Hello,

We make drives and motors for builders of Cartesian and SCARA robots. We need a small AC servo motor with a commutation encoder and two fixed leads, 10,000 a year. It is a middle-priced product: cost matters, but a returned motor costs us more than a careful one.

It must give 200 W at 3000 rpm, continuously, in air at 40 °C on an aluminium plate 250 x 250 x 6 mm, and 1.91 N m for acceleration. Our drive gives three phases at 200 V, 2.5 A continuous and 7 A peak. It reads 2500 lines, an index and three commutation signals, and supplies 5 V. The shaft end carries 245 N radially at its middle and 68 N axially. Bearings should last 10,000 h at those loads.

The robots are already drilled. The flange is 60 mm square with a 50 h7 pilot, 3 mm high, and four 5.5 mm holes on a 70 mm circle; M5 cap screws go in from behind. Existing pulleys need a 12 h6 shaft end reaching 30 mm from the mounting face, a 4 mm keyway 20 mm long and an M3 thread in the tip. Behind the face there is 110 mm of length. The body must stay within the flange's square, except on the lead side, where lead exits may reach 50 mm from the axis. The motor rides on moving arms, so keep it under 1.1 kg.

Insulation must satisfy IEC 60034-1. The enclosure should reach IP65, leaving out the shaft opening, which our customers cover.

We have our own presses, winding machines, lathes and machining centres. As usual in this trade, we buy from moulders, foundries, forges, extruders, sintering and sheet-metal shops, and makers of boards, springs and cable sets. Tooling is welcome where the volume repays it.

Regards,
Motor purchasing

The designer's answer:

**What the motor has to do**

1. **Loads.** 200 W at 3000 rpm is 200 / 314 = 0.64 N m; the peak is three times that. With bearing centres 6.5 and 59 mm behind the face, 245 N at the middle of the shaft end puts 245 x 74 / 52.5 = 345 N on the front bearing and 100 N on the rear one.

2. **Order along the axis.** Front bearing, stator, rear bearing and encoder follow one another and end at 100 mm. A shafted encoder behind a 15 mm coupling would reach 115 mm, past the limit. A hollow-shaft encoder sits directly on the shaft's tail.

**Torque in a 60 mm square**

3. **Magnets.** The rotor is 29.2 mm across and 28 mm long, so the peak asks 1.91 / (2 x 18.75 cm³) = 51 kPa of shear at its surface. Ferrite has about a third of the flux of NdFeB and would need a stack near 84 mm, which makes the motor over 150 mm long. We take NdFeB, 2.4 mm thick in the middle and 0.9 mm at the edges. A 0.2 mm glass band holds the magnets and leaves a 0.4 mm air gap.

4. **Twelve teeth, eight poles.** A coil round each tooth keeps the end turns short; a distributed winding would cross several teeth and need more length. Twelve teeth and eight poles cog every 15°, so two magnet rows stand 7.5° apart to cancel the main ripple.

5. **Winding.** Each coil has 70 turns of 0.425 mm wire, four in series per phase. Over enamel they fill 70 x 0.177 / 17.2 = 72% of their room, beside a 1.5 mm lane for the needle. We estimate 1.85 A for rated torque and 6.2 A for the peak. Cold copper loss is 3 x 1.85² x 2.8 = 29 W. Current density is 1.85 / 0.142 = 13 A/mm², which is high and depends on good conduction into the housing.

6. **Insulation.** Folded film lines the slots and stands 2.2 mm out of the stack. Moulded insulators carry the end turns, and moulded wedges part the phases. A ring board behind the coils takes all 24 ends, which avoids hand-made splices.

**A frame that conducts heat and clears the mounting screws**

7. **Three joints, four frame pieces.** One deep casting could hold stator and front bearing, but draft along the deep stator seat would leave extra metal to turn away, and A380 conducts about half as well as 6063. An extruded 6063-T6 ring therefore holds the stack between A380 castings. The casting dies form hubs, posts and hollow corners at this volume; the lathe finishes the fits.

8. **Hollow corners.** The M5 axes lie 35 mm from the motor's axis. The corners are hollowed to about 30.5 mm, with flanks 4.4 mm from the screw's axis, so an 8.5 mm screw head clears by about 0.15 mm. A knurled head can be 8.7 mm across and has almost nothing to spare. Paint and casting spread can use up both gaps, so the castings' corners must be hollowed deeper before release.

9. **Holding the stator.** The 52.1 mm stack is shrunk into a 52 H6 seat. A 2.5 mm dowel in a groove clocks it. At 90 °C aluminium outgrows steel by 52 x 11.5e-6 x 70 = 0.04 mm, which can use up the smallest interference. The dowel then takes 1.91 / 0.0257 = 74 N.

**Bearings that let the motor go together**

10. **Sizes.** The front bearing is a 6202. The rear one must pass through the 30 mm stator bore on the finished rotor, so a 30 mm 6200 is out; a 26 mm 6000 leaves 2 mm all round.

11. **Location and preload.** A retainer clamps the front outer ring. The rear ring slides against a wave washer of 95 / 0.55 = 173 N/mm. We expect its gap to open from the drawn 1.0 mm to about 1.25 mm, for 86 N. Four turned lengths at ±0.05 mm can take 35 N off, which leaves less than the 68 N thrust. The shaft may then shift by the bearing's end play, though the retainer still holds it. Closer lengths would cost more turning and sorting, so shims must set the gap, unless the customer, still to be asked, allows the shift.

12. **Life.** At the tightest gap, 0.8 mm, preload is 164 N, plus 68 N of pull. The front bearing's equivalent load is 0.56 x 345 + 1.7 x 232 = 588 N. With a 7.65 kN rating that gives (7650 / 588)³ = 2200 million turns, or 12,000 h. The rear bearing lasts longer.

13. **Shaft.** C45 steel. Bending at the 12 mm step is 245 x 11.8 / 169 = 17 MPa. Even tripled for the notch, 51 MPa is far below C45's fatigue strength of about 250 MPa. Diameters fall toward both ends, so every piece can be fitted from one end or the other.

**Encoder and leads**

14. **Encoder.** A bought 35 mm unit gives the specified signals. Two set screws hold its hub on the shaft; a 0.3 mm stainless plate stops its case from turning and gives way to run-out. Slots in the plate allow alignment with the winding.

15. **Lead entries.** Each lead has a flanged sleeve crimped on it, which takes a pull before it reaches the contacts. The power sleeve's flange stands between walls of its cap; the encoder sleeve's lies in a pocket of the cover, held down through the rubber by its cap. Rubber is squeezed on flat seats under moulded caps. The phases end in a latching plug and earth on its own M3 screw. The power lead can be changed with the frame shut.

**Making**

- Shield, bracket and cover: die-cast, turned, drilled and tapped; the two rear castings also milled.
- Housing: extruded, sawn, turned, drilled, milled and reamed.
- Shaft: turned, milled and ground. Balance rings: turned brass.
- Stator and rotor sheets, 56 of each per motor: progressive dies with interlocks, which stack them without welding.
- Retainer and spring plate: stamped. Slot liners: die-cut and hot-folded.
- Insulators, wedges and caps: injection-moulded. Grommet and bush: moulded nitrile.
- Connection board: etched FR4.
- Bought: bearings, magnets, banding tape, encoder, washers, O-rings, wire, dowel, plugs, board socket, earth lug, sleeves and screws.

**Assembly and service**

1. Line and insulate the stack, wind it, push in the wedges, solder the board and varnish.
2. Press the dowel into the housing, heat the housing and slide in the stator.
3. Build the rotor, bond and band the magnets, balance it and press on the bearings.
4. Put the rotor in the shield, pass the retainer over it and screw it down.
5. Guide the stator over the rotor, add bracket and washer, and drive four M2.5 tie screws.
6. Fit and align the encoder, pass its lead's plug through the cover and latch it, then close the cover.
7. Fit bush and encoder cap, then earth lug, phase plug, grommet and power cap.

For encoder service the cover comes off with its lead; the tie screws stay tight.

**Check against the brief**

- 200 W at 3000 rpm, continuous at 40 °C: to be tested. We estimate the hottest winding at 125 °C against class F's 155 °C, and the encoder at up to 105 °C against its 115 °C rating.
- 1.91 N m within 7 A: to be tested; estimated at 6.2 A. Rated current within 2.5 A: to be tested; estimated at 1.85 A. Voltage within 200 V: to be tested; estimated at 115 V at peak torque and 3000 rpm.
- Encoder signals and 5 V: met by the ordered unit, with 2500 lines, index and U V W on 5 V.
- 245 N and 68 N: met in strength, 51 against 250 MPa; the shaft's shift under thrust stays open (item 11).
- Bearing life of 10,000 h: met for fatigue, 12,000 h calculated; the grease's life in a hot motor is to be tested.
- Flange, pilot, holes and shaft end: met in size (60 mm square; pilot 49.975 to 50.000 mm, 3 mm high; 5.5 mm holes on 70 mm; shaft 11.989 to 12.000 mm, 30 mm out, keyway 4 x 20 mm, M3); access for the M5 screws is too tight until the castings' corners are hollowed deeper (item 8), and is then to be tested with the customer's own screws.
- Length of 110 mm: met, 100 mm. Lead exits within 50 mm: met by the caps, 42.8 mm; the encoder lead rises straight up and needs free room beyond that to bend. The customer must be asked whether the robots have it; if not, the cap must turn the lead sideways. Body within the square: met, 60 mm at most.
- Mass under 1.1 kg: met by estimate, 950 g; to be weighed.
- IEC 60034-1 and IP65: to be tested. The shaft passes a plain gap with no lip seal.
- 10,000 a year: suits the tooling. Middle price: not costed; quotes are needed first.

There is no brake, so a vertical axis needs its own. There is no temperature sensor either: the drive must limit heating.

design.py (build123d, millimetres) builds the pieces and their assembly, and ends with product, the parts list, where each made piece names the folder of its shop programs. Its other words: bodies: what moves as one, the first standing still; joins: how the copies of a body hold; joints: a tree, each at 0 in the pose drawn; flexible: thin and springy; cables: drawn only; order: each copy with the way it comes from, and how far; show: about six seconds of the product at work; stands: false if it is held, hung or bolted down; mounted: what a wall, door or bench holds; part_of: the larger machine; in_place: wound, tied or threaded where it sits; carries: the load of its use; yearly: how many are made in a year; spec: the ratings, loads, sizes and flows of such a product; drives: what moves each axis; tools: tool points with their payload; tolerances: datums, sizes and fits that matter, by piece. Part 1 of 2:

FILE: design.py
"""AC servo motor, 60 mm flange, 200 W, 3000 rpm, with a commutation encoder and two fixed leads.

Pieces on the motor's axis have Z along it, pointing back from the mounting face, and Y up.
Half sections are lists of (radius, z) or (radius, z, corner radius).
"""

from functools import cache
from math import atan2, cos, degrees, hypot, radians, sin, tan

from build123d import *


# ---- Stations along the axis
HOUSING_Z = 19.5
BRACKET_Z = 45.5
COVER_Z = 64.5
COVER_END_Z = 93.5
REAR_Z = 100  # end of the cover's bulge
STACK_Z = 21
FRONT_BEARING_Z = 1
REAR_BEARING_Z = 55
PLATE_Z = 69  # the encoder's spring plate
POWER_CAP_Z = 41
LEAD_Z = 89  # the encoder lead

# ---- Mounting face: 60 mm servo flange, pilot 50 h7, four M5 on a 70 mm circle
FRAME = 60
AXIS_HEIGHT = FRAME / 2
FLANGE_T, FLANGE_R, FLANGE_EDGE = 6, 4.5, 0.5
MOUNT_CIRCLE, MOUNT_HOLE = 70, 5.5
PILOT_D, PILOT_H, PILOT_EDGE = 49.99, 3, 0.5
RING_GROOVE_OD, RING_GROOVE_ID, RING_GROOVE_DEPTH = 44.6, 35.6, 0.8
SEAL_SEAT_D, SEAL_SEAT_DEPTH = 27.8, 1.5
SHAFT_HOLE = 16
BLOCK_W, BLOCK_END = 39, 9
POCKET_W, POCKET_DEPTH, POCKET_BEVEL_W = 7, 3.8, 13

# ---- Body section: four flats, with hollow corners that leave room for the mounting screws
VALLEY, FLANK_ANGLE, LOBE_R, VALLEY_R = 21.4, 23, 2.5, 3
HOUSING_FLAT, HOUSING_VALLEY = 29.3, 21.1
BAND_W, BAND_TOP = 16, 29.6
TIE_CIRCLE, TIE_ANGLE, COVER_SCREW_ANGLE = 61.5, 30, 60

# ---- Die castings
DRAFT, CORE_DRAFT, STOCK, WALL = 1.1, 2.5, 0.4, 2.5
ROOM_R = 26.45  # at the open end
RIB_T = 5  # four ribs in the front shield take the retainer's screws

# ---- The three spigot joints, each with an O-ring in its corner
SOCKET_D, SOCKET_DEPTH, SEAL_CHAMFER = 54, 3.8, 1.4
SPIGOT_D, SPIGOT_L = SOCKET_D - 0.08, 3.5  # as turned; the stator swells the housing's two by 0.03 to 0.09
CORD = 1
LEAD_IN = 0.3

# ---- Screws: size: (pitch, tap drill, clearance hole, head diameter, head height), ISO 7045
SCREW = {2: (0.4, 1.6, 2.2, 4, 1.6), 2.5: (0.45, 2.05, 2.7, 5, 2.1), 3: (0.5, 2.5, 3.4, 5.6, 2.4)}
LONG_SIZE, LONG_HEAD, LONG_HOLE = 2.5, (4.5, 1.7), 2.9  # tie and cover screws, JIS B 1111
TIE_SCREW_L, COVER_SCREW_L = 50, 35
WASHER_T = 0.7
TAP_DEPTH = 9
CAP_SCREW_L, CAP_TAP_PAST, CAP_DRILL_PAST = 8, 0.6, 0.7  # the cap screws' holes are blind, so they don't pass the seals
DRILL_POINT = 140

# ---- Bearings, sealed, clearance C3: bore, outside, width, inner ring's outside
FRONT_BEARING = (15, 35, 11, 21.4)
REAR_BEARING = (10, 26, 8, 15.1)
FRONT_BEARING_END = FRONT_BEARING_Z + FRONT_BEARING[2]
NIP = 0.15  # the front bearing stands so far out of its seat, so that the retainer clamps even one that is 0.12 narrow
FRONT_HUB_R, FRONT_HUB_END, HUB_FACE_R = 20.3, FRONT_BEARING_END - NIP, 25.2
RETAINER_W, RETAINER_R, RETAINER_T, RETAINER_BORE = 38, 5, 1.2, 30.4  # its bore passes over the finished rotor
RETAINER_SCREW_R, RETAINER_SCREW_L, RETAINER_TAP, RETAINER_HOLE, SUNK_HEAD_D, TAP_MOUTH_D = 20.5, 6, 5.5, 4.2, 5.6, 3.2  # ISO 10642 M2.5
REAR_HUB_R, REAR_SEAT_D = 15, REAR_BEARING[1] + 0.01
# The bearings' minus widths and end play open the wave washer's gap to its working height; four turned lengths set it
BEARING_RELIEF, WAVE_GAP, WAVE_T = 0.6, 1, 0.4
LENGTH_BAND = 0.05  # each of the four holds this, plus or minus

# ---- Rear bracket, from its front face
BRACKET_L = COVER_Z - BRACKET_Z
BRACKET_FLOOR = BRACKET_L - WALL
REAR_HUB_START = REAR_BEARING_Z - BRACKET_Z - LEAD_IN
REAR_SEAT_FLOOR = REAR_BEARING_Z - BRACKET_Z + REAR_BEARING[2] + WAVE_GAP
POST_R, POST_D, POST_TOP = 21.5, 6, PLATE_Z - BRACKET_Z
CAP_SEAT = HOUSING_FLAT  # one level, milled across housing and bracket, carries the power cap's whole rim
WINDOW_W, WINDOW_L, WINDOW_R, WINDOW_Z, WINDOW_DEPTH = 15.6, 4.8, 1.75, 13.5, 5.5  # for the stator's plug
EARTH_X, EARTH_Z, EARTH_SCREW_L = 0.8, 5.5, 5  # the earth screw stands on the seat, under the cap

# ---- Encoder cover, from its front face
COVER_L = COVER_END_Z - COVER_Z
BULGE_D, BULGE_END = 46, REAR_Z - COVER_Z
COVER_SEAT, LEAD_HOLE_W, LEAD_HOLE_L, LEAD_HOLE_R, COVER_HOLE_DEPTH = 29.3, 7.6, 9.4, 1.75, 6  # the hole passes the encoder's plug
COVER_NECK_W = 13
COVER_RIB_D, COVER_RIB_Y, COVER_RIB_FROM = 4.6, 26, 5

# ---- Stator: twelve teeth, needle-wound
TEETH, SHEETS, SHEET_T = 12, 56, 0.5
STACK_L = SHEETS * SHEET_T  # +-0.25: the die's count is set to the gauge of each coil of strip
STATOR_SEAT_D, STATOR_BORE = 52, 30
SHRINK, RIM_BAND = 0.1, 0.04  # 0.04 to 0.14 tight in its H6 seat; the housing at 90 C takes up to 0.04 of that
HOUSING_STOP_D, HOUSING_MOUTH_D = 51, 52.2  # the mouth is free of the stack as far as the dowel
TOOTH_W, SLOT_MOUTH, SLOT_LIP, SLOT_NECK, SLOT_FLOOR, SLOT_R = 3.6, 2, 15.7, 16.4, 23.8, 0.6
INTERLOCK_D, INTERLOCK_H, INTERLOCK_GRIP, STATOR_INTERLOCK_R = 1.2, 0.25, 0.02, 22.5  # half-sheared pegs lock each sheet into the next
PEG_R, PEG_HOLE, PEG_D, PEG_L, PEG_ANGLE = 24.6, 1.2, 1.05, 1.6, 30
DOWEL_D, DOWEL_L, DOWEL_HOLE, DOWEL_Z = 2.5, 4, 2.48, BRACKET_Z - 2.5  # a dowel in the housing's mouth guides and clocks the stack
GROOVE_W, GROOVE_FLOOR = DOWEL_D + 0.15, CAP_SEAT - DOWEL_L - 0.1
LINER_T, LINER_OUT, LINER_LIP = 0.19, 2.2, 1.8  # 2.4 of creepage from the turns to the iron, at the stack's ends and at the tooth tips
SADDLE_R, SADDLE_HOLLOW_W = 0.8, 1.6
SADDLE_H = LINER_OUT + SADDLE_R
INSULATOR_R, INSULATOR_WALL, GUARD_R, GUARD_W, GUARD_H = 25.2, 1.05, 15.3, 5, 5.2
COIL_FROM, COIL_BUILD, NEEDLE_LANE, WIRE_D = 16.7, 3, 1.5, 0.425
WEDGE_T, WEDGE_HEAD_W, WEDGE_OUT, WEDGE_NOSE = 1, 3.2, 5.6, 2
TAIL_R, TAIL_ANGLE, TAIL_HOLE, TAIL_PROUD = 19.5, 7.5, 0.9, 0.3
TOP_TOOTH, TOP_TAIL_R, TOP_TAIL_ANGLE = 90, 17.6, 12  # the top coil's ends come up inside of the socket, where iron and cutter reach them
BOARD_LIFT, BOARD_T, BOARD_ID, BOARD_NOTCH = 6.4, 1.2, 32, 1.7
BOARD_Z = STACK_Z + STACK_L + BOARD_LIFT
PHASE_Y, PHASE_HOLE = 23.3, 1.1

# ---- Rotor: eight poles in two offset rows
POLES, SKEW = 8, 7.5
CORE_D, CORE_BORE, CORE_RIB_W, CORE_RIB_H, ROTOR_INTERLOCK_R = 24, 16.08, 1, 0.5, 10
MAGNET_T, MAGNET_EDGE, MAGNET_ARC, BAND_T = 2.4, 0.9, 39, 0.2
MAGNET_PLAY = 0.3  # a magnet is so much shorter than its pack
MAGNET_L = STACK_L / 2 - MAGNET_PLAY
RING_D, RING_BORE, RING_T, RING_RECESS_D, RING_RECESS = 27, 16, 3, 22, 0.4
CORE_KEY_W, CORE_KEY_DEPTH = 3, 1.2

# ---- Shaft: end 12 h6 with a DIN 6885 keyway, front seat m5, rear seat k5
SHAFT_D, SHAFT_OUT, TIP_EDGE = 11.995, 30, 0.6
STEP_Z, STEP_EDGE = -3.2, 0.5
KEY_W, KEY_DEPTH, KEY_ANGLE = 4, 2.5, 170
KEY_L = 20
FRONT_JOURNAL_D, REAR_JOURNAL_D = FRONT_BEARING[0] + 0.011, REAR_BEARING[0] + 0.004
COLLAR_D, CORE_SEAT_D, SHOULDER_D = 19, RING_BORE + 0.03, 13
CORE_SEAT_FROM, CORE_SEAT_TO = STACK_Z - RING_T, STACK_Z + STACK_L + RING_T + 0.5
TAIL_FROM, TAIL_END = REAR_BEARING_Z + REAR_BEARING[2] + 0.5, 96.5
RELIEF_W, RELIEF_DEPTH = 1.3, 0.25
FLAT_DEPTH, FLAT_L = 0.3, 5

# ---- Encoder
ENCODER_D, ENCODER_L, ENCODER_BORE, ENCODER_FOOT = 35, 22.3, 8, 0.7
TAIL_D = ENCODER_BORE - 0.015
ENCODER_CAP_D, ENCODER_SCREW_R = 31.6, 14.5
PLATE_T, PLATE_ID, PLATE_HUB_D, PLATE_BRACE_W = 0.3, 11, 19, 3
PLATE_FRAME, PLATE_LINK_W, PLATE_NECK_W, PLATE_PAD_D = 34.6, 0.9, 1.8, 5  # the frame is measured over the links' middles
PLATE_EAR_W, PLATE_EAR_L, PLATE_SLOT_L = 9, 5.6, 5.5
ENCODER_Z = PLATE_Z + PLATE_T
SET_SCREW_Z = TAIL_END - 2

# ---- The two latching plugs inside: width, thickness toward the latch, height, depth in the socket
ENCODER_PLUG, STATOR_PLUG = (8.6, 4, 10, 4), (3, 9.6, 12, 5)
PLUG_PLAY, PLUG_KEY, SOCKET_WALL, SOCKET_FLOOR = 0.05, 0.8, 0.6, 1.5
LATCH_W, LATCH_T, LATCH_LEVER, CATCH_H, CATCH_L = 2.2, 0.6, 2.2, 0.5, 1.4
ENCODER_PLUG_R, ENCODER_PLUG_X, ENCODER_PLUG_Z = 19, -3, 82.5  # its nose; it lies across, under the encoder
STATOR_PLUG_R, STATOR_PITCH, STAND_OFF, LEG_D = 19.6, 3, 0.5, 0.8  # its nose; it stands upright, under the window
PHASE_LEGS = [(way * STATOR_PITCH, PHASE_Y) for way in (1, 0, -1)]  # U, V and W, in one row at the socket's pitch; cut flush under the board
STATOR_PLUG_Z = BOARD_Z + BOARD_T + STAND_OFF + SOCKET_WALL + PLUG_PLAY + STATOR_PLUG[0] / 2

# ---- Flanged sleeves, crimped to a hexagon on the leads' jackets: flange's width, height, corner and thickness, barrel's length
POWER_SLEEVE, SIGNAL_SLEEVE = (13, 9.1, 2, 1.2, 3.3), (9.6, 9.6, 1.7, 1, 3)
CRIMP, SLEEVE_WALL, SLEEVE_PLAY = 0.25, 0.55, 0.1

# ---- Power cap and grommet: Z up from the cap's rim, Y back from its front face
CAP_W, CAP_L, CAP_WALL, PLASTIC_DRAFT = 22, 22, 1.4, 1
SEAT_W = CAP_W + 0.4
DECK_H, SHOULDER_H, GABLE_H, GABLE_L, HUMP_W = 5.1, 8.8, 12.2, 4.5, 11.2
POWER_SCREW_X, POWER_SCREW_Y, BOSS_D = 8.1, 13.2, 4
POWER_SCREWS = [(-POWER_SCREW_X, POWER_SCREW_Y), (POWER_SCREW_X, POWER_SCREW_Y)]
HEAD_SEAT_D, HEAD_SEAT_H = 4.4, 4.6
SKIRT_GAP, SQUEEZE, GRIP = 1.3, 0.25, 0.2  # rubber is squeezed on flat faces and gripped round the leads
ARCH_W, ARCH_R, ARCH_T, ARCH_EDGE = 13.4, 5.7, 2.5, 0.4
NECK_R, NECK_L, CAP_RIB_T, CAP_RIB_Y, CRADLE_W, CRADLE_H = 4.3, 1.65, 1.2, 5.2, 7, 3.2
POWER_LEAD_D, POWER_LEAD_H, CORE_WIRE_D = 7.2, 6.2, 1.3

# ---- Encoder cap and bush: Z up from the cover's seat, Y back from the lead
LID_H, LID_FRONT, LID_CORNER, LID_REAR, LID_NOSE_W = 5, -24, 4, 9, 9
LID_SCREW_X, LID_SCREW_YS = 8.5, (-16, -1)
LID_SCREWS = [(x, y) for x in (-LID_SCREW_X, LID_SCREW_X) for y in LID_SCREW_YS]
LID_COLLAR_D, LID_COLLAR_H, LID_RIB_W, LID_RIB_H = 10.4, 3, 6.6, 0.5
ENCODER_LEAD_D, BUNDLE_D = 5.8, 2.8
POWER_CAP_TAP, LID_TAP = (CAP_SCREW_L - grip + CAP_TAP_PAST for grip in (HEAD_SEAT_H + SKIRT_GAP, LID_H))
BUSH_D, BUSH_H, BUSH_FLANGE_W, BUSH_FLANGE_R, BUSH_FLANGE_T = 7.4, 6.6, 12.5, 3.2, 1.2
LID_BOSS_W, LID_BOSS_R, LID_BOSS_WALL, LID_BOSS_GAP = 13.4, 4.5, 1, 0.8

PIN_PITCH, PLUG_BODY_L, PLUG_NOSE_L, HOOD_L = 4.2, 14, 9.7, 16
PLUG_X = -118


def polar(r, angle):
    return r * cos(radians(angle)), r * sin(radians(angle))


def slope(angle):
    return tan(radians(angle))


def figure(points, plane=Plane.XY):
    """A closed figure; a third number rounds that corner."""
    with BuildSketch(plane) as sketch:
        with BuildLine():
            Polyline([p[:2] for p in points], close=True)
        make_face()
        for x, y, r in (p for p in points if len(p) == 3):
            fillet(sketch.vertices().sort_by_distance((x, y, 0))[0], r)
    return sketch.sketch


def half_section(points):
    return figure(points, Plane.XZ)


def four_times(points):
    """The points, and the same turned by one, two and three right angles."""
    turned = list(points)
    for _ in range(3):
        points = [(-p[1], p[0], *p[2:]) for p in points]
        turned += points
    return turned


def body_outline(flat=FRAME / 2, valley=VALLEY, band=None):
    """Corners of the body's section; a band stands a little proud on each flat."""
    lobe = valley - (flat - valley) * slope(FLANK_ANGLE)
    side = [(flat, -BAND_W / 2), (band, -BAND_W / 2 + band - flat), (band, BAND_W / 2 - band + flat), (flat, BAND_W / 2)] if band else []
    return four_times([(flat, -lobe, LOBE_R), *side, (flat, lobe, LOBE_R), (valley, valley, VALLEY_R)])


def tapped_hole(size, depth, drill_past=None):
    """A blind tapped hole, from z = 0 downward."""
    pitch, drill = SCREW[size][:2]
    drilled = depth + (drill_past or 3 * pitch)
    with BuildPart() as hole:
        revolve(half_section([(0, 0), (size / 2, 0), (size / 2, -depth), (drill / 2, -depth), (drill / 2, -drilled),
                              (0, -drilled - drill / 2 / slope(DRILL_POINT / 2))]), Axis.Z)
    return hole.part


def edges_at(part, z):
    """The edges that lie in the plane at z."""
    return part.edges().filter_by(lambda e: all(abs((e @ t).Z - z) < 1e-3 for t in (0, 0.5, 1)))


def sharp_corners(sketch):
    """The vertices at which an outline kinks."""
    ends = [(edge @ t, edge % t) for edge in sketch.edges() for t in (0, 1)]

    def kinks(vertex):
        a, b = (way for place, way in ends if (place - Vector(vertex)).length < 1e-4)
        return a.cross(b).length > 0.1

    return sketch.vertices().filter_by(kinks)


def top_plane(height):
    """A plane on top of the body: its X across, its Y toward the shaft end."""
    return Plane((0, height, 0), (1, 0, 0), (0, 1, 0))


# What the lathe leaves in the open end of each casting, from the joint face inward
SOCKET = [(SOCKET_D / 2 + SEAL_CHAMFER, 0), (SOCKET_D / 2, SEAL_CHAMFER), (SOCKET_D / 2, SOCKET_DEPTH), (ROOM_R - 1, SOCKET_DEPTH)]
BEYOND = FRAME  # a radius outside every corner


def joint_cut():
    """The facing cut and socket of a joint whose face is z = 0."""
    return [(ROOM_R - 1, -1), (BEYOND, -1), (BEYOND, 0), *SOCKET]


def room_wall(depth):
    return ROOM_R - depth * slope(CORE_DRAFT)


# ================================================================ Frame

SHIELD_SOCKET = [(r, HOUSING_Z - z) for r, z in SOCKET]
SHIELD_SEAT = [(FRONT_BEARING[1] / 2 + 0.5, FRONT_HUB_END), (FRONT_BEARING[1] / 2, FRONT_HUB_END - 0.5),
               (FRONT_BEARING[1] / 2, FRONT_BEARING_Z), (FRONT_BEARING[1] / 2 - 3, FRONT_BEARING_Z)]
SHIELD_HOLE = [(SHAFT_HOLE / 2 + LEAD_IN, SEAL_SEAT_DEPTH - PILOT_H), (SHAFT_HOLE / 2, SEAL_SEAT_DEPTH - PILOT_H + LEAD_IN), (SHAFT_HOLE / 2, FRONT_BEARING_Z)]


def tie_pockets():
    """The four pockets that sink the tie screws' heads, open to the flange's edge."""
    x, y = polar(TIE_CIRCLE / 2, TIE_ANGLE)
    with BuildPart() as pocket:
        with BuildSketch(Plane.XY.offset(POCKET_DEPTH)):
            with Locations((x + POCKET_W / 2, y)):
                SlotCenterToCenter(POCKET_W, POCKET_W - 0.3)
        extrude(amount=-POCKET_DEPTH - STOCK, taper=-2 * CORE_DRAFT)
        fillet(edges_at(pocket, POCKET_DEPTH), 0.6)
    with BuildPart() as pockets:
        with PolarLocations(0, 4):
            add(pocket.part)
    return pockets.part


def on_rib(edge):
    """The ribs lie on the diagonals, between the hub and the wall."""
    x, y, z = edge.center()
    return FRONT_HUB_R - 0.3 < hypot(x, y) < ROOM_R and WALL - 0.1 < z < FRONT_HUB_END and abs(abs(x) - abs(y)) < 1.5 * RIB_T


@cache
def front_shield_casting():
    parting = Plane.XY.offset(FLANGE_EDGE)
    seat_r, relief_z, seat_floor = FRONT_BEARING[1] / 2, FRONT_BEARING_Z - BEARING_RELIEF, SEAL_SEAT_DEPTH - PILOT_H
    groove_z, hub_top, back = RING_GROOVE_DEPTH - PILOT_H, FRONT_HUB_END + STOCK, HOUSING_Z + STOCK
    with BuildPart() as shield:
        # Flange, the blocks behind the pockets, and the neck
        with BuildSketch(parting) as flange:
            RectangleRounded(FRAME, FRAME, FLANGE_R)
        extrude(amount=FLANGE_T - FLANGE_EDGE, taper=DRAFT)
        extrude(flange.sketch, amount=-FLANGE_EDGE - STOCK, taper=45)
        for w, h in ((BLOCK_W, FRAME), (FRAME, BLOCK_W)):
            with BuildSketch(parting):
                RectangleRounded(w, h, 1)
            extrude(amount=BLOCK_END - FLANGE_EDGE, taper=DRAFT)
        extrude(figure(body_outline(), parting), amount=back - FLANGE_EDGE, taper=DRAFT)
        # Pilot with its rim, ring groove and seal seat
        revolve(half_section([
            (0, 0), (PILOT_D / 2 + STOCK + 0.15, 0), (PILOT_D / 2 + STOCK, PILOT_EDGE + STOCK - PILOT_H), (PILOT_D / 2 - PILOT_EDGE, -PILOT_H),
            (RING_GROOVE_OD / 2, -PILOT_H), (RING_GROOVE_OD / 2 - 0.25, groove_z), (RING_GROOVE_ID / 2 + 0.25, groove_z), (RING_GROOVE_ID / 2, -PILOT_H),
            (0, -PILOT_H)]), Axis.Z)
        revolve(half_section([(0, -PILOT_H), (SEAL_SEAT_D / 2, -PILOT_H), (SEAL_SEAT_D / 2 - 0.4, seat_floor, 0.6),
                              (SHAFT_HOLE / 2 - STOCK, seat_floor), (SHAFT_HOLE / 2 - STOCK - 0.25, relief_z), (0, relief_z)]), Axis.Z, mode=Mode.SUBTRACT)
        # Room for the coil ends, round the bearing hub
        revolve(half_section([
            (0, relief_z), (seat_r - 2.6, relief_z), (seat_r - 2.4, FRONT_BEARING_Z + STOCK), (seat_r - 0.8, FRONT_BEARING_Z + STOCK, 0.4),
            (seat_r - 0.25, hub_top), (FRONT_HUB_R, hub_top), (FRONT_HUB_R + (hub_top - WALL) * slope(CORE_DRAFT), WALL, 1.2),
            (room_wall(back - WALL), WALL, 1.2), (ROOM_R, back), (0, back)]), Axis.Z, mode=Mode.SUBTRACT)
        with BuildSketch(Plane.XY.offset(hub_top)):
            with PolarLocations((FRONT_HUB_R + ROOM_R) / 2, 4, 45):
                Rectangle(ROOM_R - FRONT_HUB_R + 1, RIB_T)
        extrude(amount=WALL - hub_top - 0.5, taper=-1.4 * CORE_DRAFT)
        fillet(shield.edges().filter_by(on_rib), 0.6)
        # Pockets, and the wider bevel of the flange's edge beside each
        add(tie_pockets(), mode=Mode.SUBTRACT)
        for k in range(4):
            across = Plane(Vector(0, polar(TIE_CIRCLE / 2, TIE_ANGLE)[1]).rotate(Axis.Z, 90 * k), Vector(1, 0).rotate(Axis.Z, 90 * k), Vector(0, -1).rotate(Axis.Z, 90 * k))
            bevel = figure([(FRAME / 2, FLANGE_EDGE), (FRAME / 2 - 2.3, -STOCK), (FRAME / 2, -STOCK)], across)
            extrude(bevel, amount=POCKET_BEVEL_W / 2, both=True, mode=Mode.SUBTRACT)
    return shield.part


def make_front_shield():
    with BuildPart() as shield:
        add(front_shield_casting())
        # Turned: mounting face and pilot, shaft hole, joint, the hub's face and the bearing seat
        for cut in ([(PILOT_D / 2, 0), (BEYOND, 0), (BEYOND, -PILOT_H), (PILOT_D / 2, -PILOT_H)],
                    [(0, SHIELD_HOLE[0][1]), *SHIELD_HOLE, (0, FRONT_BEARING_Z)],
                    [(r, HOUSING_Z - z) for r, z in joint_cut()],
                    [(0, FRONT_HUB_END + 1), (HUB_FACE_R, FRONT_HUB_END + 1), (HUB_FACE_R, FRONT_HUB_END), *SHIELD_SEAT, (0, FRONT_BEARING_Z)]):
            revolve(half_section(cut), Axis.Z, mode=Mode.SUBTRACT)
        with Locations((0, 0, FRONT_HUB_END)), PolarLocations(RETAINER_SCREW_R, 4, 45):
            add(tapped_hole(2.5, RETAINER_TAP), mode=Mode.SUBTRACT)
            CounterSinkHole(2.5 / 2, TAP_MOUTH_D / 2, 1, 90)
        with PolarLocations(MOUNT_CIRCLE / 2, 4, 45):
            Hole(MOUNT_HOLE / 2, FLANGE_T + 1)
        with PolarLocations(TIE_CIRCLE / 2, 4, TIE_ANGLE):
            Hole(LONG_HOLE / 2)
    return shield.part


HOUSING_L = BRACKET_Z - HOUSING_Z
HOUSING_OUTLINE = body_outline(HOUSING_FLAT, HOUSING_VALLEY, BAND_TOP)
HOUSING_BORE = [(STATOR_SEAT_D / 2 + LEAD_IN, HOUSING_L + SPIGOT_L), (HOUSING_MOUTH_D / 2, HOUSING_L + SPIGOT_L - 0.7),
                (HOUSING_MOUTH_D / 2, HOUSING_L), (STATOR_SEAT_D / 2, HOUSING_L - 1),
                (STATOR_SEAT_D / 2, STACK_Z - HOUSING_Z), (HOUSING_STOP_D / 2, STACK_Z - HOUSING_Z), (HOUSING_STOP_D / 2, -SPIGOT_L)]
SEAT_FROM = POWER_CAP_Z - 0.1 - HOUSING_Z
# A spigot that stands on the face z = 0, from its tip to its root
SPIGOT = [(SPIGOT_D / 2 - LEAD_IN, SPIGOT_L), (SPIGOT_D / 2, SPIGOT_L - 0.8), (SPIGOT_D / 2, 0)]


def make_stator_housing():
    with BuildPart() as housing:
        extrude(figure(HOUSING_OUTLINE), amount=HOUSING_L)
        revolve(half_section([(0, -SPIGOT_L), *((r, -z) for r, z in SPIGOT), *((r, HOUSING_L + z) for r, z in SPIGOT[::-1]), (0, HOUSING_L + SPIGOT_L)]), Axis.Z)
        revolve(half_section([(0, HOUSING_L + SPIGOT_L), *HOUSING_BORE, (0, -SPIGOT_L)]), Axis.Z, mode=Mode.SUBTRACT)
        with PolarLocations(TIE_CIRCLE / 2, 4, TIE_ANGLE):
            Hole(LONG_HOLE / 2)
        # Under the power cap the band is milled level with the flat, and reamed for the dowel
        with BuildSketch(top_plane(CAP_SEAT)):
            with Locations((0, -SEAT_FROM)):
                Rectangle(SEAT_W, HOUSING_L, align=(Align.CENTER, Align.MAX))
        extrude(amount=1, mode=Mode.SUBTRACT)
        with Locations(top_plane(CAP_SEAT)), Locations((0, HOUSING_Z - DOWEL_Z)):
            Hole(DOWEL_HOLE / 2, DOWEL_L)
    return housing.part


BRACKET_SEAT = [(REAR_SEAT_D / 2 + 0.5, REAR_HUB_START), (REAR_SEAT_D / 2, REAR_HUB_START + 0.5), (REAR_SEAT_D / 2, REAR_SEAT_FLOOR), (REAR_BEARING[0] / 2, REAR_SEAT_FLOOR)]
BRACKET_HOLE_R = REAR_BEARING[0] / 2 + 1
BRACKET_RIM_R = SPIGOT_D / 2 - WALL
BRACKET_SPIGOT = [(BRACKET_RIM_R - 0.5, POST_TOP), (BRACKET_RIM_R - 0.5, BRACKET_L + SPIGOT_L, 0.3), *((r, BRACKET_L + z) for r, z in SPIGOT)]


def seat_pad():
    """Stock on top of a casting, at its open end, for a cap's milled seat."""
    with BuildSketch(Plane.XY.offset(-STOCK)) as pad:
        with Locations((0, FRAME / 2 + STOCK - 1.5)):
            Rectangle(CAP_W, 3)
    return pad.sketch


def bracket_recess():
    """The hollow inside the cover's spigot; it leaves two posts for the spring plate."""
    floor = Plane.XY.offset(BRACKET_L)
    with BuildPart() as recess:
        revolve(half_section([(0, BRACKET_L), (BRACKET_RIM_R - 0.4, BRACKET_L), (BRACKET_RIM_R + 0.2, POST_TOP + STOCK), (0, POST_TOP + STOCK)]), Axis.Z)
        with BuildSketch(floor):
            with PolarLocations(POST_R + POST_D / 2, 2):
                SlotCenterToCenter(POST_D, POST_D + 0.8)
        extrude(amount=POST_TOP + STOCK - BRACKET_L, taper=2 * CORE_DRAFT, mode=Mode.SUBTRACT)
        fillet(recess.edges().filter_by(lambda e: e.geom_type != GeomType.LINE and abs((e @ 0).Z - (e @ 1).Z) > 1), 1)
        fillet(edges_at(recess, BRACKET_L), 0.7)
    return recess.part


@cache
def rear_bracket_casting():
    seat_r, hub_top, seat_floor = REAR_SEAT_D / 2, REAR_HUB_START - STOCK, REAR_SEAT_FLOOR - STOCK
    rim_r, rim_top, boss_top = SPIGOT_D / 2 + STOCK, POST_TOP + STOCK, REAR_SEAT_FLOOR + WALL
    with BuildPart() as bracket:
        extrude(figure(body_outline(), Plane.XY.offset(-STOCK)), amount=BRACKET_L + 2 * STOCK, taper=DRAFT)
        extrude(seat_pad(), amount=BRACKET_L + 2 * STOCK, taper=DRAFT)
        # Spigot ring for the cover and the back of the bearing hub
        revolve(half_section([(0, BRACKET_L), (rim_r + 1, BRACKET_L), (rim_r + 1, BRACKET_L + STOCK), (rim_r + 0.2, BRACKET_L + STOCK, 0.6),
                              (rim_r, rim_top), (0, rim_top)]), Axis.Z)
        add(bracket_recess(), mode=Mode.SUBTRACT)
        revolve(half_section([(0, BRACKET_L - 1), (REAR_HUB_R + 1, BRACKET_L - 1), (REAR_HUB_R + 1, BRACKET_L), (REAR_HUB_R, BRACKET_L, 0.7),
                              (REAR_HUB_R - 1, boss_top, 0.8), (0, boss_top)]), Axis.Z)
        # Room for the coil ends, the board and its socket, round the hub
        revolve(half_section([
            (0, -STOCK), (ROOM_R, -STOCK), (room_wall(BRACKET_FLOOR + STOCK), BRACKET_FLOOR, 1), (REAR_HUB_R + 0.5, BRACKET_FLOOR, 1), (REAR_HUB_R, hub_top),
            (seat_r - 0.25, hub_top), (seat_r - 0.8, seat_floor, 0.4), (BRACKET_HOLE_R + 0.3, seat_floor), (BRACKET_HOLE_R, boss_top), (0, boss_top)]), Axis.Z, mode=Mode.SUBTRACT)
    return bracket.part


def make_rear_bracket():
    with BuildPart() as bracket:
        add(rear_bracket_casting())
        # Turned: front joint, bearing seat, rear joint with its spigot, tops of the posts
        for cut in (joint_cut(),
                    [(0, REAR_HUB_START - 1), (REAR_HUB_R + 1, REAR_HUB_START - 1), (REAR_HUB_R + 1, REAR_HUB_START), *BRACKET_SEAT, (0, REAR_SEAT_FLOOR)],
                    [(0, POST_TOP), *BRACKET_SPIGOT, (BEYOND, BRACKET_L), (BEYOND, POST_TOP + 1), (0, POST_TOP + 1)]):
            revolve(half_section(cut), Axis.Z, mode=Mode.SUBTRACT)
        with Locations(Rot(180, 0, 0)), PolarLocations(TIE_CIRCLE / 2, 4, -TIE_ANGLE):
            add(tapped_hole(LONG_SIZE, TAP_DEPTH), mode=Mode.SUBTRACT)
        with Locations((0, 0, BRACKET_L)), PolarLocations(TIE_CIRCLE / 2, 4, COVER_SCREW_ANGLE):
            add(tapped_hole(LONG_SIZE, TAP_DEPTH), mode=Mode.SUBTRACT)
        with PolarLocations(POST_R, 2):
            Hole(2.5 / 2)
        # Milled seat for the power cap, with the plug's window, the earth screw's M3 and two M2 holes
        with BuildSketch(top_plane(CAP_SEAT)):
            Rectangle(SEAT_W, 4 * BRACKET_L)
        extrude(amount=2, mode=Mode.SUBTRACT)
        with BuildSketch(top_plane(CAP_SEAT)):
            with Locations((0, -WINDOW_Z)):
                RectangleRounded(WINDOW_W, WINDOW_L, WINDOW_R)
        extrude(amount=-WINDOW_DEPTH, mode=Mode.SUBTRACT)
        with Locations(top_plane(CAP_SEAT)), Locations((-EARTH_X, -EARTH_Z)):
            Hole(3 / 2, EARTH_SCREW_L)
        with Locations(top_plane(CAP_SEAT)), Locations(*((x, BRACKET_Z - POWER_CAP_Z - y) for x, y in POWER_SCREWS)):
            add(tapped_hole(2, POWER_CAP_TAP, CAP_DRILL_PAST), mode=Mode.SUBTRACT)
    return bracket.part


def cover_room():
    """The encoder's room; it leaves two ribs under the cap screws' holes."""
    floor = COVER_L - WALL
    with BuildPart() as room:
        revolve(half_section([(0, -STOCK), (ROOM_R, -STOCK), (room_wall(floor + STOCK), floor, 1.2), (0, floor)]), Axis.Z)
        for x in (-LID_SCREW_X, LID_SCREW_X):
            with Locations((x, COVER_RIB_Y, COVER_RIB_FROM)):
                add(cover_rib(floor - COVER_RIB_FROM), mode=Mode.SUBTRACT)
    return room.part


def cover_rib(length):
    r = COVER_RIB_D / 2
    with BuildPart() as rib:
        revolve(half_section([(0, 0), (r, 0, r - 0.5), (r + length * slope(CORE_DRAFT), length + 1), (0, length + 1)]), Axis.Z)
    return rib.part


@cache
def encoder_cover_casting():
    front = Plane.XY.offset(-STOCK)
    with BuildPart() as cover:
        extrude(figure(body_outline(), front), amount=COVER_L + STOCK, taper=DRAFT)
        # Bulge over the encoder's hub, with a neck that carries the lead cap
        with BuildSketch(front):
            Rectangle(CAP_W + 1.2, FRAME / 2, align=(Align.CENTER, Align.MIN))
        extrude(amount=BULGE_END + STOCK, taper=DRAFT)
        chamfer(cover.edges().filter_by(Axis.Y).group_by(Axis.Z)[-1], 4)
        revolve(half_section([(0, COVER_L - 1), (BULGE_D / 2 + 1.5, COVER_L - 1), (BULGE_D / 2 + 1.5, COVER_L), (BULGE_D / 2, COVER_L, 0.8),
                              (BULGE_D / 2 - 0.4, BULGE_END, 1.5), (0, BULGE_END)]), Axis.Z)
        extrude(seat_pad(), amount=BULGE_END - 4 + STOCK, taper=DRAFT)
        # Rooms
        add(cover_room(), mode=Mode.SUBTRACT)
        with BuildSketch(Plane.XY.offset(COVER_L - WALL - 2)) as room:
            Circle(BULGE_D / 2 - WALL - 0.5)
            Rectangle(COVER_NECK_W, ROOM_R - 2, align=(Align.CENTER, Align.MIN))
            fillet(room.vertices().filter_by(lambda v: v.Y > 1), 1.5)
        extrude(amount=BULGE_END - COVER_L + 2, taper=1.5 * CORE_DRAFT, mode=Mode.SUBTRACT)
        fillet(edges_at(cover, BULGE_END - WALL), 0.8)
    return cover.part


# Width, length and depth of the lead's hole, and of the pocket that stops its sleeve against push and twist
COVER_POCKETS = [(LEAD_HOLE_W, LEAD_HOLE_L, COVER_HOLE_DEPTH), (*(side + 2 * SLEEVE_PLAY for side in SIGNAL_SLEEVE[:2]), SIGNAL_SLEEVE[3])]


def make_encoder_cover():
    with BuildPart() as cover:
        add(encoder_cover_casting())
        revolve(half_section(joint_cut()), Axis.Z, mode=Mode.SUBTRACT)
        with PolarLocations(TIE_CIRCLE / 2, 4, COVER_SCREW_ANGLE):
            Hole(LONG_HOLE / 2)
        # Milled seat for the lead cap, with the lead's hole, a pocket for its sleeve's flange and four M2 holes
        with BuildSketch(top_plane(COVER_SEAT)):
            Rectangle(SEAT_W, 4 * BULGE_END)
        extrude(amount=2, mode=Mode.SUBTRACT)
        for w, l, depth in COVER_POCKETS:
            with BuildSketch(top_plane(COVER_SEAT)):
                with Locations((0, COVER_Z - LEAD_Z)):
                    RectangleRounded(w, l, LEAD_HOLE_R)
            extrude(amount=-depth, mode=Mode.SUBTRACT)
        with Locations(top_plane(COVER_SEAT)), Locations(*((x, COVER_Z - LEAD_Z - y) for x, y in LID_SCREWS)):
            add(tapped_hole(2, LID_TAP, CAP_DRILL_PAST), mode=Mode.SUBTRACT)
    return cover.part


# ================================================================ Stator

HALF_PITCH = 180 / TEETH
TOOTH_ANGLES = range(0, 360, 360 // TEETH)


def flank(x, inset=0.0):
    """Half the width of a slot that lies along X."""
    return x * slope(HALF_PITCH) - (TOOTH_W / 2 + inset) / cos(radians(HALF_PITCH))


def mirrored(points):
    return [*points, *((p[0], -p[1], *p[2:]) for p in points[::-1])]


SLOT = mirrored([(STATOR_BORE / 2 - 1, -SLOT_MOUTH / 2), (SLOT_LIP, -SLOT_MOUTH / 2, 0.3), (SLOT_NECK, -flank(SLOT_NECK), SLOT_R), (SLOT_FLOOR, -flank(SLOT_FLOOR), SLOT_R)])


STATOR_INTERLOCKS = [polar(STATOR_INTERLOCK_R, a) for a in range(0, 360, 60)]


def interlocked(outline, places):
    """A sheet with a pit below and a peg above at each place."""
    with BuildPart() as sheet:
        extrude(outline, amount=SHEET_T)
        with BuildSketch():
            with Locations(*places):
                Circle(INTERLOCK_D / 2)
        extrude(amount=INTERLOCK_H, mode=Mode.SUBTRACT)
        with BuildSketch(Plane.XY.offset(SHEET_T)):
            with Locations(*places):
                Circle((INTERLOCK_D + INTERLOCK_GRIP) / 2)
        extrude(amount=INTERLOCK_H)
    return sheet.part


def stator_rim():
    """The lamination's outline, with the groove that runs along the housing's dowel."""
    with BuildSketch() as rim:
        Circle((STATOR_SEAT_D + SHRINK) / 2)
        with Locations((0, GROOVE_FLOOR + 1)):
            RectangleRounded(GROOVE_W, 2, 0.5, mode=Mode.SUBTRACT)
    return rim.sketch


def make_stator_lamination():
    with BuildSketch() as outline:
        add(stator_rim())
        Circle(STATOR_BORE / 2, mode=Mode.SUBTRACT)
        with PolarLocations(0, TEETH, HALF_PITCH):
            add(figure(SLOT), mode=Mode.SUBTRACT)
        with PolarLocations(PEG_R, 3, PEG_ANGLE):
            Circle(PEG_HOLE / 2, mode=Mode.SUBTRACT)
    return interlocked(outline.sketch, STATOR_INTERLOCKS)


LIP_ANGLE = degrees(atan2(flank(SLOT_NECK) - SLOT_MOUTH / 2, SLOT_NECK - SLOT_LIP))


def make_slot_liner():
    """A folded film that lies on a slot's floor and flanks, with a lip that reaches past each tooth tip to the needle's lane."""
    lip = polar(LINER_LIP, LIP_ANGLE)
    with BuildPart() as liner:
        with BuildSketch():
            with BuildLine():
                FilletPolyline(mirrored([(SLOT_NECK - lip[0], lip[1] - flank(SLOT_NECK)), (SLOT_NECK, -flank(SLOT_NECK)), (SLOT_FLOOR, -flank(SLOT_FLOOR))]), radius=SLOT_R)
                offset(amount=LINER_T, side=Side.LEFT)
            make_face()
        extrude(amount=STACK_L + 2 * LINER_OUT, dir=(0, 0, 1))
    return liner.part


def make_slot_wedge():
    """Pushed along the needle's lane after winding: its head shuts the slot's mouth, and its blade parts the two phases and their end turns."""
    head, blade, length = WEDGE_HEAD_W / 2, WEDGE_T / 2, STACK_L / 2 + WEDGE_OUT

    def on_lip(y):
        return SLOT_LIP + (y - SLOT_MOUTH / 2) / slope(LIP_ANGLE) + LINER_T / sin(radians(LIP_ANGLE)), y

    with BuildPart() as wedge:
        section = mirrored([on_lip(NEEDLE_LANE / 2), on_lip(head), (COIL_FROM, head), (COIL_FROM + 0.25, blade), (SLOT_FLOOR - LINER_T, blade)])
        extrude(figure(section), amount=length, both=True)
        # Both ends are pointed
        plan = mirrored([(-length, blade / 2), (WEDGE_NOSE - length, head + 0.1), (length - WEDGE_NOSE, head + 0.1), (length, blade / 2)])
        extrude(figure([(y, z) for z, y in plan], Plane.YZ), amount=SLOT_FLOOR, dir=(1, 0, 0), mode=Mode.INTERSECT)
    return wedge.part


def saddle():
    """The round-edged bar on a tooth's end, which lifts the turns over the liners' ends."""
    w = TOOTH_W / 2
    with BuildPart() as bar:
        profile = figure([(-w, 0), (w, 0), (w, SADDLE_H, SADDLE_R), (-w, SADDLE_H, SADDLE_R)], Plane.YZ.offset(SLOT_NECK - 0.3))
        extrude(profile, amount=PEG_R - SLOT_NECK, dir=(1, 0, 0))
    return bar.part


def saddle_hollows():
    """The saddles are hollow below, which also clears the last sheet's interlocks."""
    with BuildPart() as hollows:
        with BuildSketch():
            with PolarLocations((COIL_FROM + SLOT_FLOOR) / 2, TEETH):
                SlotOverall(SLOT_FLOOR - COIL_FROM - 0.6, SADDLE_HOLLOW_W)
        extrude(amount=SADDLE_H - INSULATOR_WALL, taper=PLASTIC_DRAFT)
    return hollows.part


def make_end_insulator():
    wall_r, lean = INSULATOR_R - INSULATOR_WALL, (BOARD_LIFT - LINER_OUT) * slope(PLASTIC_DRAFT)
    with BuildPart() as insulator:
        with BuildSketch():
            Circle(INSULATOR_R)
            Circle(GUARD_R - 0.15, mode=Mode.SUBTRACT)
            with PolarLocations(0, TEETH, HALF_PITCH):
                add(figure(SLOT), mode=Mode.SUBTRACT)
        extrude(amount=LINER_OUT)
        with PolarLocations(0, TEETH):
            add(saddle())
        # The outer wall, which carries the board, and the inner guards keep the turns on the teeth
        revolve(half_section([(wall_r, LINER_OUT), (INSULATOR_R, LINER_OUT), (INSULATOR_R - lean, BOARD_LIFT), (wall_r + lean, BOARD_LIFT)]), Axis.Z)
        with BuildSketch(Plane.XY.offset(LINER_OUT)):
            with PolarLocations((GUARD_R + COIL_FROM) / 2, TEETH):
                RectangleRounded(COIL_FROM - GUARD_R, GUARD_W, 0.3)
        extrude(amount=GUARD_H - LINER_OUT, taper=PLASTIC_DRAFT)
        add(saddle_hollows(), mode=Mode.SUBTRACT)
        # Three tabs above place the board; three pegs below enter the stack
        with BuildSketch(Plane.XY.offset(BOARD_LIFT)):
            with PolarLocations(INSULATOR_R - INSULATOR_WALL / 2, 3, PEG_ANGLE):
                RectangleRounded(INSULATOR_WALL - 0.2, BOARD_NOTCH - 0.2, 0.3)
        extrude(amount=BOARD_T, taper=3 * PLASTIC_DRAFT)
        with PolarLocations(PEG_R, 3, PEG_ANGLE):
            add(peg())
    return insulator.part


def peg():
    r = PEG_D / 2
    with BuildPart() as pin:
        revolve(half_section([(0, 0), (r, 0), (r, 0.4 - PEG_L), (r - 0.2, -PEG_L), (0, -PEG_L)]), Axis.Z)
    return pin.part


COIL_INNER = TOOTH_W / 2 + LINER_T


def coil_section():
    """One side of the coil on +X: it lies on the liner's flank and floor, and ends at the needle's lane."""
    c, t, top = cos(radians(HALF_PITCH)), slope(HALF_PITCH), COIL_INNER + COIL_BUILD
    lane, floor = NEEDLE_LANE / 2 / c, (SLOT_FLOOR - LINER_T) / c
    return figure([(COIL_FROM, COIL_INNER), (floor - COIL_INNER * t, COIL_INNER, SLOT_R - LINER_T), (floor - top * t, top),
                   ((top + lane) / t, top), (COIL_FROM, COIL_FROM * t - lane)])


def make_coil(tail_r=TAIL_R, tail_angle=TAIL_ANGLE):
    """The coil of the tooth on +X, with both ends led to the board; z = 0 is the stack's middle."""
    # 70 turns of 0.425 mm wire, 0.475 over the enamel, take 72% of the 17.2 mm2 that is drawn as their room
    end = STACK_L / 2 + SADDLE_H
    end_r = tail_r + (TAIL_HOLE - WIRE_D) / 2  # each end leans on the wall of its hole
    with BuildPart() as coil:
        with BuildSketch(Plane.YZ.offset(COIL_FROM), mode=Mode.PRIVATE) as window:
            RectangleRounded(2 * COIL_INNER, 2 * end, SADDLE_R)
        sweep(coil_section(), (Plane.YZ.offset(COIL_FROM) * window.sketch_local).wire())
        with BuildSketch(Plane.XY.offset(end)):
            with Locations(polar(end_r, -tail_angle), polar(end_r, tail_angle)):
                Circle(WIRE_D / 2)
        extrude(amount=BOARD_LIFT + BOARD_T + TAIL_PROUD - SADDLE_H)
    return coil.part


def make_top_coil():
    """The same winding on the tooth under the socket."""
    return make_coil(TOP_TAIL_R, TOP_TAIL_ANGLE)


def coil_ends(tooth):
    """Radius and angle of the board's holes for the start and the finish of the coil at that angle."""
    r, spread = (TOP_TAIL_R, TOP_TAIL_ANGLE) if tooth == TOP_TOOTH else (TAIL_R, TAIL_ANGLE)
    return (r, tooth - spread), (r, tooth + spread)


def make_connection_board():
    with BuildPart() as board:
        with BuildSketch():
            Circle(INSULATOR_R)
            Circle(BOARD_ID / 2, mode=Mode.SUBTRACT)
            with PolarLocations(PEG_R + 1, 3, PEG_ANGLE):
                SlotCenterToCenter(2, BOARD_NOTCH, mode=Mode.SUBTRACT)
            with Locations(*(polar(*end) for tooth in TOOTH_ANGLES for end in coil_ends(tooth))):
                Circle(TAIL_HOLE / 2, mode=Mode.SUBTRACT)
            with Locations(*PHASE_LEGS):
                Circle(PHASE_HOLE / 2, mode=Mode.SUBTRACT)
        extrude(amount=BOARD_T)
    return board.part


# ================================================================ Rotor

# The shaft's outside, from the tip to the collar and from the collar to the tail
SHAFT_FRONT = [(SHAFT_D / 2 - TIP_EDGE, -SHAFT_OUT), (SHAFT_D / 2, TIP_EDGE - SHAFT_OUT), (SHAFT_D / 2, STEP_Z, 0.5),
               (FRONT_JOURNAL_D / 2 - STEP_EDGE, STEP_Z), (FRONT_JOURNAL_D / 2, STEP_Z + STEP_EDGE), (FRONT_JOURNAL_D / 2, FRONT_BEARING_END),
               (COLLAR_D / 2 - LEAD_IN, FRONT_BEARING_END), (COLLAR_D / 2, FRONT_BEARING_END + LEAD_IN)]

SHAFT_REAR = [(COLLAR_D / 2, CORE_SEAT_FROM - LEAD_IN), (COLLAR_D / 2 - LEAD_IN, CORE_SEAT_FROM), (CORE_SEAT_D / 2, CORE_SEAT_FROM),
              (CORE_SEAT_D / 2, CORE_SEAT_TO - 0.5), (CORE_SEAT_D / 2 - LEAD_IN, CORE_SEAT_TO), (SHOULDER_D / 2, CORE_SEAT_TO, 0.5),
              (SHOULDER_D / 2, REAR_BEARING_Z), (REAR_JOURNAL_D / 2, REAR_BEARING_Z), (REAR_JOURNAL_D / 2, TAIL_FROM - 0.5),
              (REAR_JOURNAL_D / 2 - LEAD_IN, TAIL_FROM), (TAIL_D / 2, TAIL_FROM, 0.5), (TAIL_D / 2, TAIL_END - 0.5), (TAIL_D / 2 - 0.5, TAIL_END)]
# Reliefs for the grinding wheel: seat's diameter, where the groove starts
SHAFT_RELIEFS = [(FRONT_JOURNAL_D, FRONT_BEARING_END - RELIEF_W), (CORE_SEAT_D, CORE_SEAT_FROM), (REAR_JOURNAL_D, REAR_BEARING_Z)]
CENTRE_D = 2.5


def make_shaft():
    with BuildPart() as shaft:
        revolve(half_section([(0, -SHAFT_OUT), *SHAFT_FRONT, *SHAFT_REAR, (CENTRE_D / 2, TAIL_END), (0, TAIL_END - CENTRE_D / 2 / slope(30))]), Axis.Z)
        for d, z in SHAFT_RELIEFS:
            revolve(half_section([(d / 2 - RELIEF_DEPTH, z), (d, z), (d, z + RELIEF_W), (d / 2 - RELIEF_DEPTH, z + RELIEF_W)]), Axis.Z, mode=Mode.SUBTRACT)
        with Locations(Pos(0, 0, -SHAFT_OUT) * Rot(180, 0, 0)):
            add(tapped_hole(3, TAP_DEPTH), mode=Mode.SUBTRACT)
        # Keyway, open at the tip
        with BuildSketch(top_plane(SHAFT_D / 2 - KEY_DEPTH)):
            with Locations((0, SHAFT_OUT)):
                SlotOverall(2 * KEY_L, KEY_W, rotation=90)
        extrude(amount=KEY_W, mode=Mode.SUBTRACT)
        # Keyway for the core's tabs, and two flats for the encoder's set screws
        with BuildSketch(top_plane(CORE_SEAT_D / 2 - CORE_KEY_DEPTH)):
            with Locations((0, -CORE_SEAT_TO)):
                SlotCenterToCenter(2 * (CORE_SEAT_TO - STACK_Z), CORE_KEY_W, rotation=90)
        extrude(amount=CORE_KEY_W, mode=Mode.SUBTRACT)
        with Locations((0, 0, TAIL_END)), PolarLocations(TAIL_D / 2, 2, 0, 180):
            Box(2 * FLAT_DEPTH, TAIL_D, 2 * FLAT_L, mode=Mode.SUBTRACT)
    return shaft.part


POLE_ANGLE = 90 + SKEW / 2  # the key tab is on +Y, so a pack that is turned over is offset by SKEW
TAB_W, TAB_TIP = CORE_KEY_W - 0.06, CORE_SEAT_D / 2 - CORE_KEY_DEPTH + 0.2


ROTOR_INTERLOCKS = [polar(ROTOR_INTERLOCK_R, a) for a in range(45, 360, 90)]


def make_rotor_lamination():
    with BuildSketch() as outline:
        Circle(CORE_D / 2)
        with PolarLocations(CORE_D / 2, POLES, POLE_ANGLE + 180 / POLES):
            RectangleRounded(2 * CORE_RIB_H, CORE_RIB_W, 0.25)
        Circle(CORE_BORE / 2, mode=Mode.SUBTRACT)
        with Locations((0, TAB_TIP + 1)):
            RectangleRounded(TAB_W, 2, 0.25)
    return interlocked(outline.sketch, ROTOR_INTERLOCKS)


def make_magnet():
    r, a = CORE_D / 2, MAGNET_ARC / 2
    with BuildPart() as magnet:
        with BuildSketch():
            with BuildLine():
                ThreePointArc(polar(r, -a), (r, 0), polar(r, a))
                Line(polar(r, a), polar(r + MAGNET_EDGE, a))
                ThreePointArc(polar(r + MAGNET_EDGE, a), (r + MAGNET_T, 0), polar(r + MAGNET_EDGE, -a))
                Line(polar(r + MAGNET_EDGE, -a), polar(r, -a))
            make_face()
        extrude(amount=MAGNET_L, dir=(0, 0, 1))
    return magnet.part


def ring(bore, outside, height, edge=0.0):
    with BuildPart() as part:
        with BuildSketch():
            Circle(outside / 2)
            Circle(bore / 2, mode=Mode.SUBTRACT)
        extrude(amount=height)
        if edge:
            chamfer(part.edges().filter_by(GeomType.CIRCLE), edge)
    return part.part


def make_magnet_band():
    return ring(CORE_D + 2 * MAGNET_T, CORE_D + 2 * (MAGNET_T + BAND_T), STACK_L)


RING_INSIDE = [(RING_RECESS_D / 2 + RING_RECESS, RING_T), (RING_RECESS_D / 2, RING_T - RING_RECESS),
               (RING_BORE / 2 + LEAD_IN, RING_T - RING_RECESS), (RING_BORE / 2, RING_T - RING_RECESS - LEAD_IN)]


def make_balance_ring():
    """The recess in the face toward the core clears the last sheet's interlocks."""
    with BuildPart() as balance:
        with BuildSketch():
            Circle(RING_D / 2)
        extrude(amount=RING_T)
        chamfer(balance.edges().filter_by(GeomType.CIRCLE), LEAD_IN)
        revolve(half_section([(0, RING_T), *RING_INSIDE, (RING_BORE / 2, LEAD_IN), (RING_BORE / 2 + LEAD_IN, 0), (0, 0)]), Axis.Z, mode=Mode.SUBTRACT)
    return balance.part


# ================================================================ Bearings and seals

def ball_track(bearing, play=0.0):
    with BuildPart() as track:
        with Locations((0, 0, bearing[2] / 2)):
            Torus(bearing[3] / 2 + 1.2, 2 + play)
    return track.part


def make_inner_ring(bearing):
    with BuildPart() as inner:
        add(ring(bearing[0], bearing[3], bearing[2], 0.2))
        add(ball_track(bearing, 0.02), mode=Mode.SUBTRACT)
    return inner.part


def make_outer_ring(bearing):
    with BuildPart() as outer:
        add(ring(bearing[3] + 0.1, bearing[1], bearing[2], 0.3))
        add(ball_track(bearing))
    return outer.part


def make_bearing_retainer():
    """Clamps the front bearing's outer ring; it is not magnetic, and its screws stand clear of the rotor."""
    with BuildPart() as retainer:
        with BuildSketch():
            RectangleRounded(RETAINER_W, RETAINER_W, RETAINER_R)
            Circle(RETAINER_BORE / 2, mode=Mode.SUBTRACT)
        extrude(amount=RETAINER_T)
        with Locations((0, 0, RETAINER_T)), PolarLocations(RETAINER_SCREW_R, 4, 45):
            CounterSinkHole(RETAINER_HOLE / 2, SUNK_HEAD_D / 2, counter_sink_angle=90)
    return retainer.part


def make_wave_washer():
    """Three waves, drawn 0.1 into the bearing and the floor that they press on."""
    inner, outer, t, steps = 9.5, REAR_SEAT_D / 2 - 0.3, WAVE_T, 18
    height = WAVE_GAP + 0.2 - t
    with BuildPart() as washer:
        for half in (0, 180):
            sections = []
            for k in range(steps + 1):
                angle = half + 180 * k / steps
                z = height / 2 * (1 - cos(radians(3 * angle))) - 0.1
                plane = Plane((0, 0, 0), (*polar(1, angle), 0), (*polar(1, angle - 90), 0))
                sections.append(figure([(inner, z), (outer, z), (outer, z + t), (inner, z + t)], plane))
            loft(sections)
    return washer.part


def make_o_ring():
    with BuildPart() as seal:
        Torus((SOCKET_D + CORD) / 2, CORD / 2)
    return seal.part


# ================================================================ Plugs inside
# Z runs from a plug's nose to its wires; the latch is on +Y, and two cut corners on -Y key it. Contacts are left out

def plug_section(size, grow, z):
    w, t = size[0] / 2 + grow, size[1] / 2 + grow
    return figure([(-w, t), (-w, PLUG_KEY - t), (PLUG_KEY - w, -t), (w - PLUG_KEY, -t), (w, PLUG_KEY - t), (w, t)], Plane.XY.offset(z))


def socket_half(side):
    return side / 2 + PLUG_PLAY + SOCKET_WALL


def make_inner_plug(size):
    """Its latch rocks on a bridge: a press on the free end lifts the hook."""
    _, thick, height, depth = size
    wall, hook = socket_half(thick) + PLUG_PLAY, depth - CATCH_L
    arm, bridge = wall + CATCH_H, height - LATCH_LEVER
    with BuildPart() as plug:
        extrude(plug_section(size, 0, 0), amount=height, dir=(0, 0, 1))
        chamfer(edges_at(plug, 0), LEAD_IN)
        latch = [(thick / 2, bridge), (arm, bridge), (arm, height), (arm + LATCH_T, height), (arm + LATCH_T, hook - CATCH_L), (arm, hook - CATCH_L),
                 (wall, hook - LEAD_IN), (wall, hook), (arm, hook), (arm, bridge - LATCH_T), (thick / 2, bridge - LATCH_T)]
        extrude(figure(latch, Plane.YZ), amount=LATCH_W / 2, both=True)
    return plug.part


def socket_block(size):
    """A socket's outside, with the ramp that the latch drops behind."""
    width, thick, _, depth = size
    wall = socket_half(thick)
    with BuildPart() as block:
        with BuildSketch(Plane.XY.offset(-SOCKET_FLOOR)):
            Rectangle(2 * socket_half(width), 2 * wall)
        extrude(amount=SOCKET_FLOOR + depth)
        catch = [(wall, depth), (wall + CATCH_H, depth - CATCH_L + LEAD_IN), (wall + CATCH_H, depth - CATCH_L), (wall, depth - CATCH_L)]
        extrude(figure(catch, Plane.YZ), amount=LATCH_W / 2, both=True)
    return block.part


def socket_room(size):
    depth = size[3]
    with BuildPart() as room:
        extrude(plug_section(size, PLUG_PLAY, 0), amount=depth, dir=(0, 0, 1))
        loft([plug_section(size, PLUG_PLAY, depth - LEAD_IN), plug_section(size, PLUG_PLAY + LEAD_IN, depth)])
    return room.part


# The plugs' places about the motor's axis
ENCODER_SOCKET = Plane((ENCODER_PLUG_X, -ENCODER_PLUG_R, ENCODER_PLUG_Z), (0, 0, 1), (1, 0, 0)).location
STATOR_SOCKET = Plane((0, STATOR_PLUG_R, STATOR_PLUG_Z), (0, 0, 1), (0, 1, 0)).location


def make_stator_socket():
    """A side-entry socket on two rails, with three legs in the connection board; z = 0 is the board's face."""
    place, rail_x = Pos(0, 0, -BOARD_Z - BOARD_T) * STATOR_SOCKET, socket_half(STATOR_PLUG[1]) - SOCKET_WALL
    with BuildPart() as socket:
        add(place * socket_block(STATOR_PLUG))
        add(place * socket_room(STATOR_PLUG), mode=Mode.SUBTRACT)
        with BuildSketch():
            with Locations((-rail_x, STATOR_PLUG_R), (rail_x, STATOR_PLUG_R)):
                Rectangle(2 * SOCKET_WALL, 2 * SOCKET_FLOOR)
        extrude(amount=STAND_OFF)
        with BuildSketch(Plane.XY.offset(-BOARD_T)):
            with Locations(*PHASE_LEGS):
                Circle(LEG_D / 2)
        extrude(amount=BOARD_T + STAND_OFF)
    return socket.part
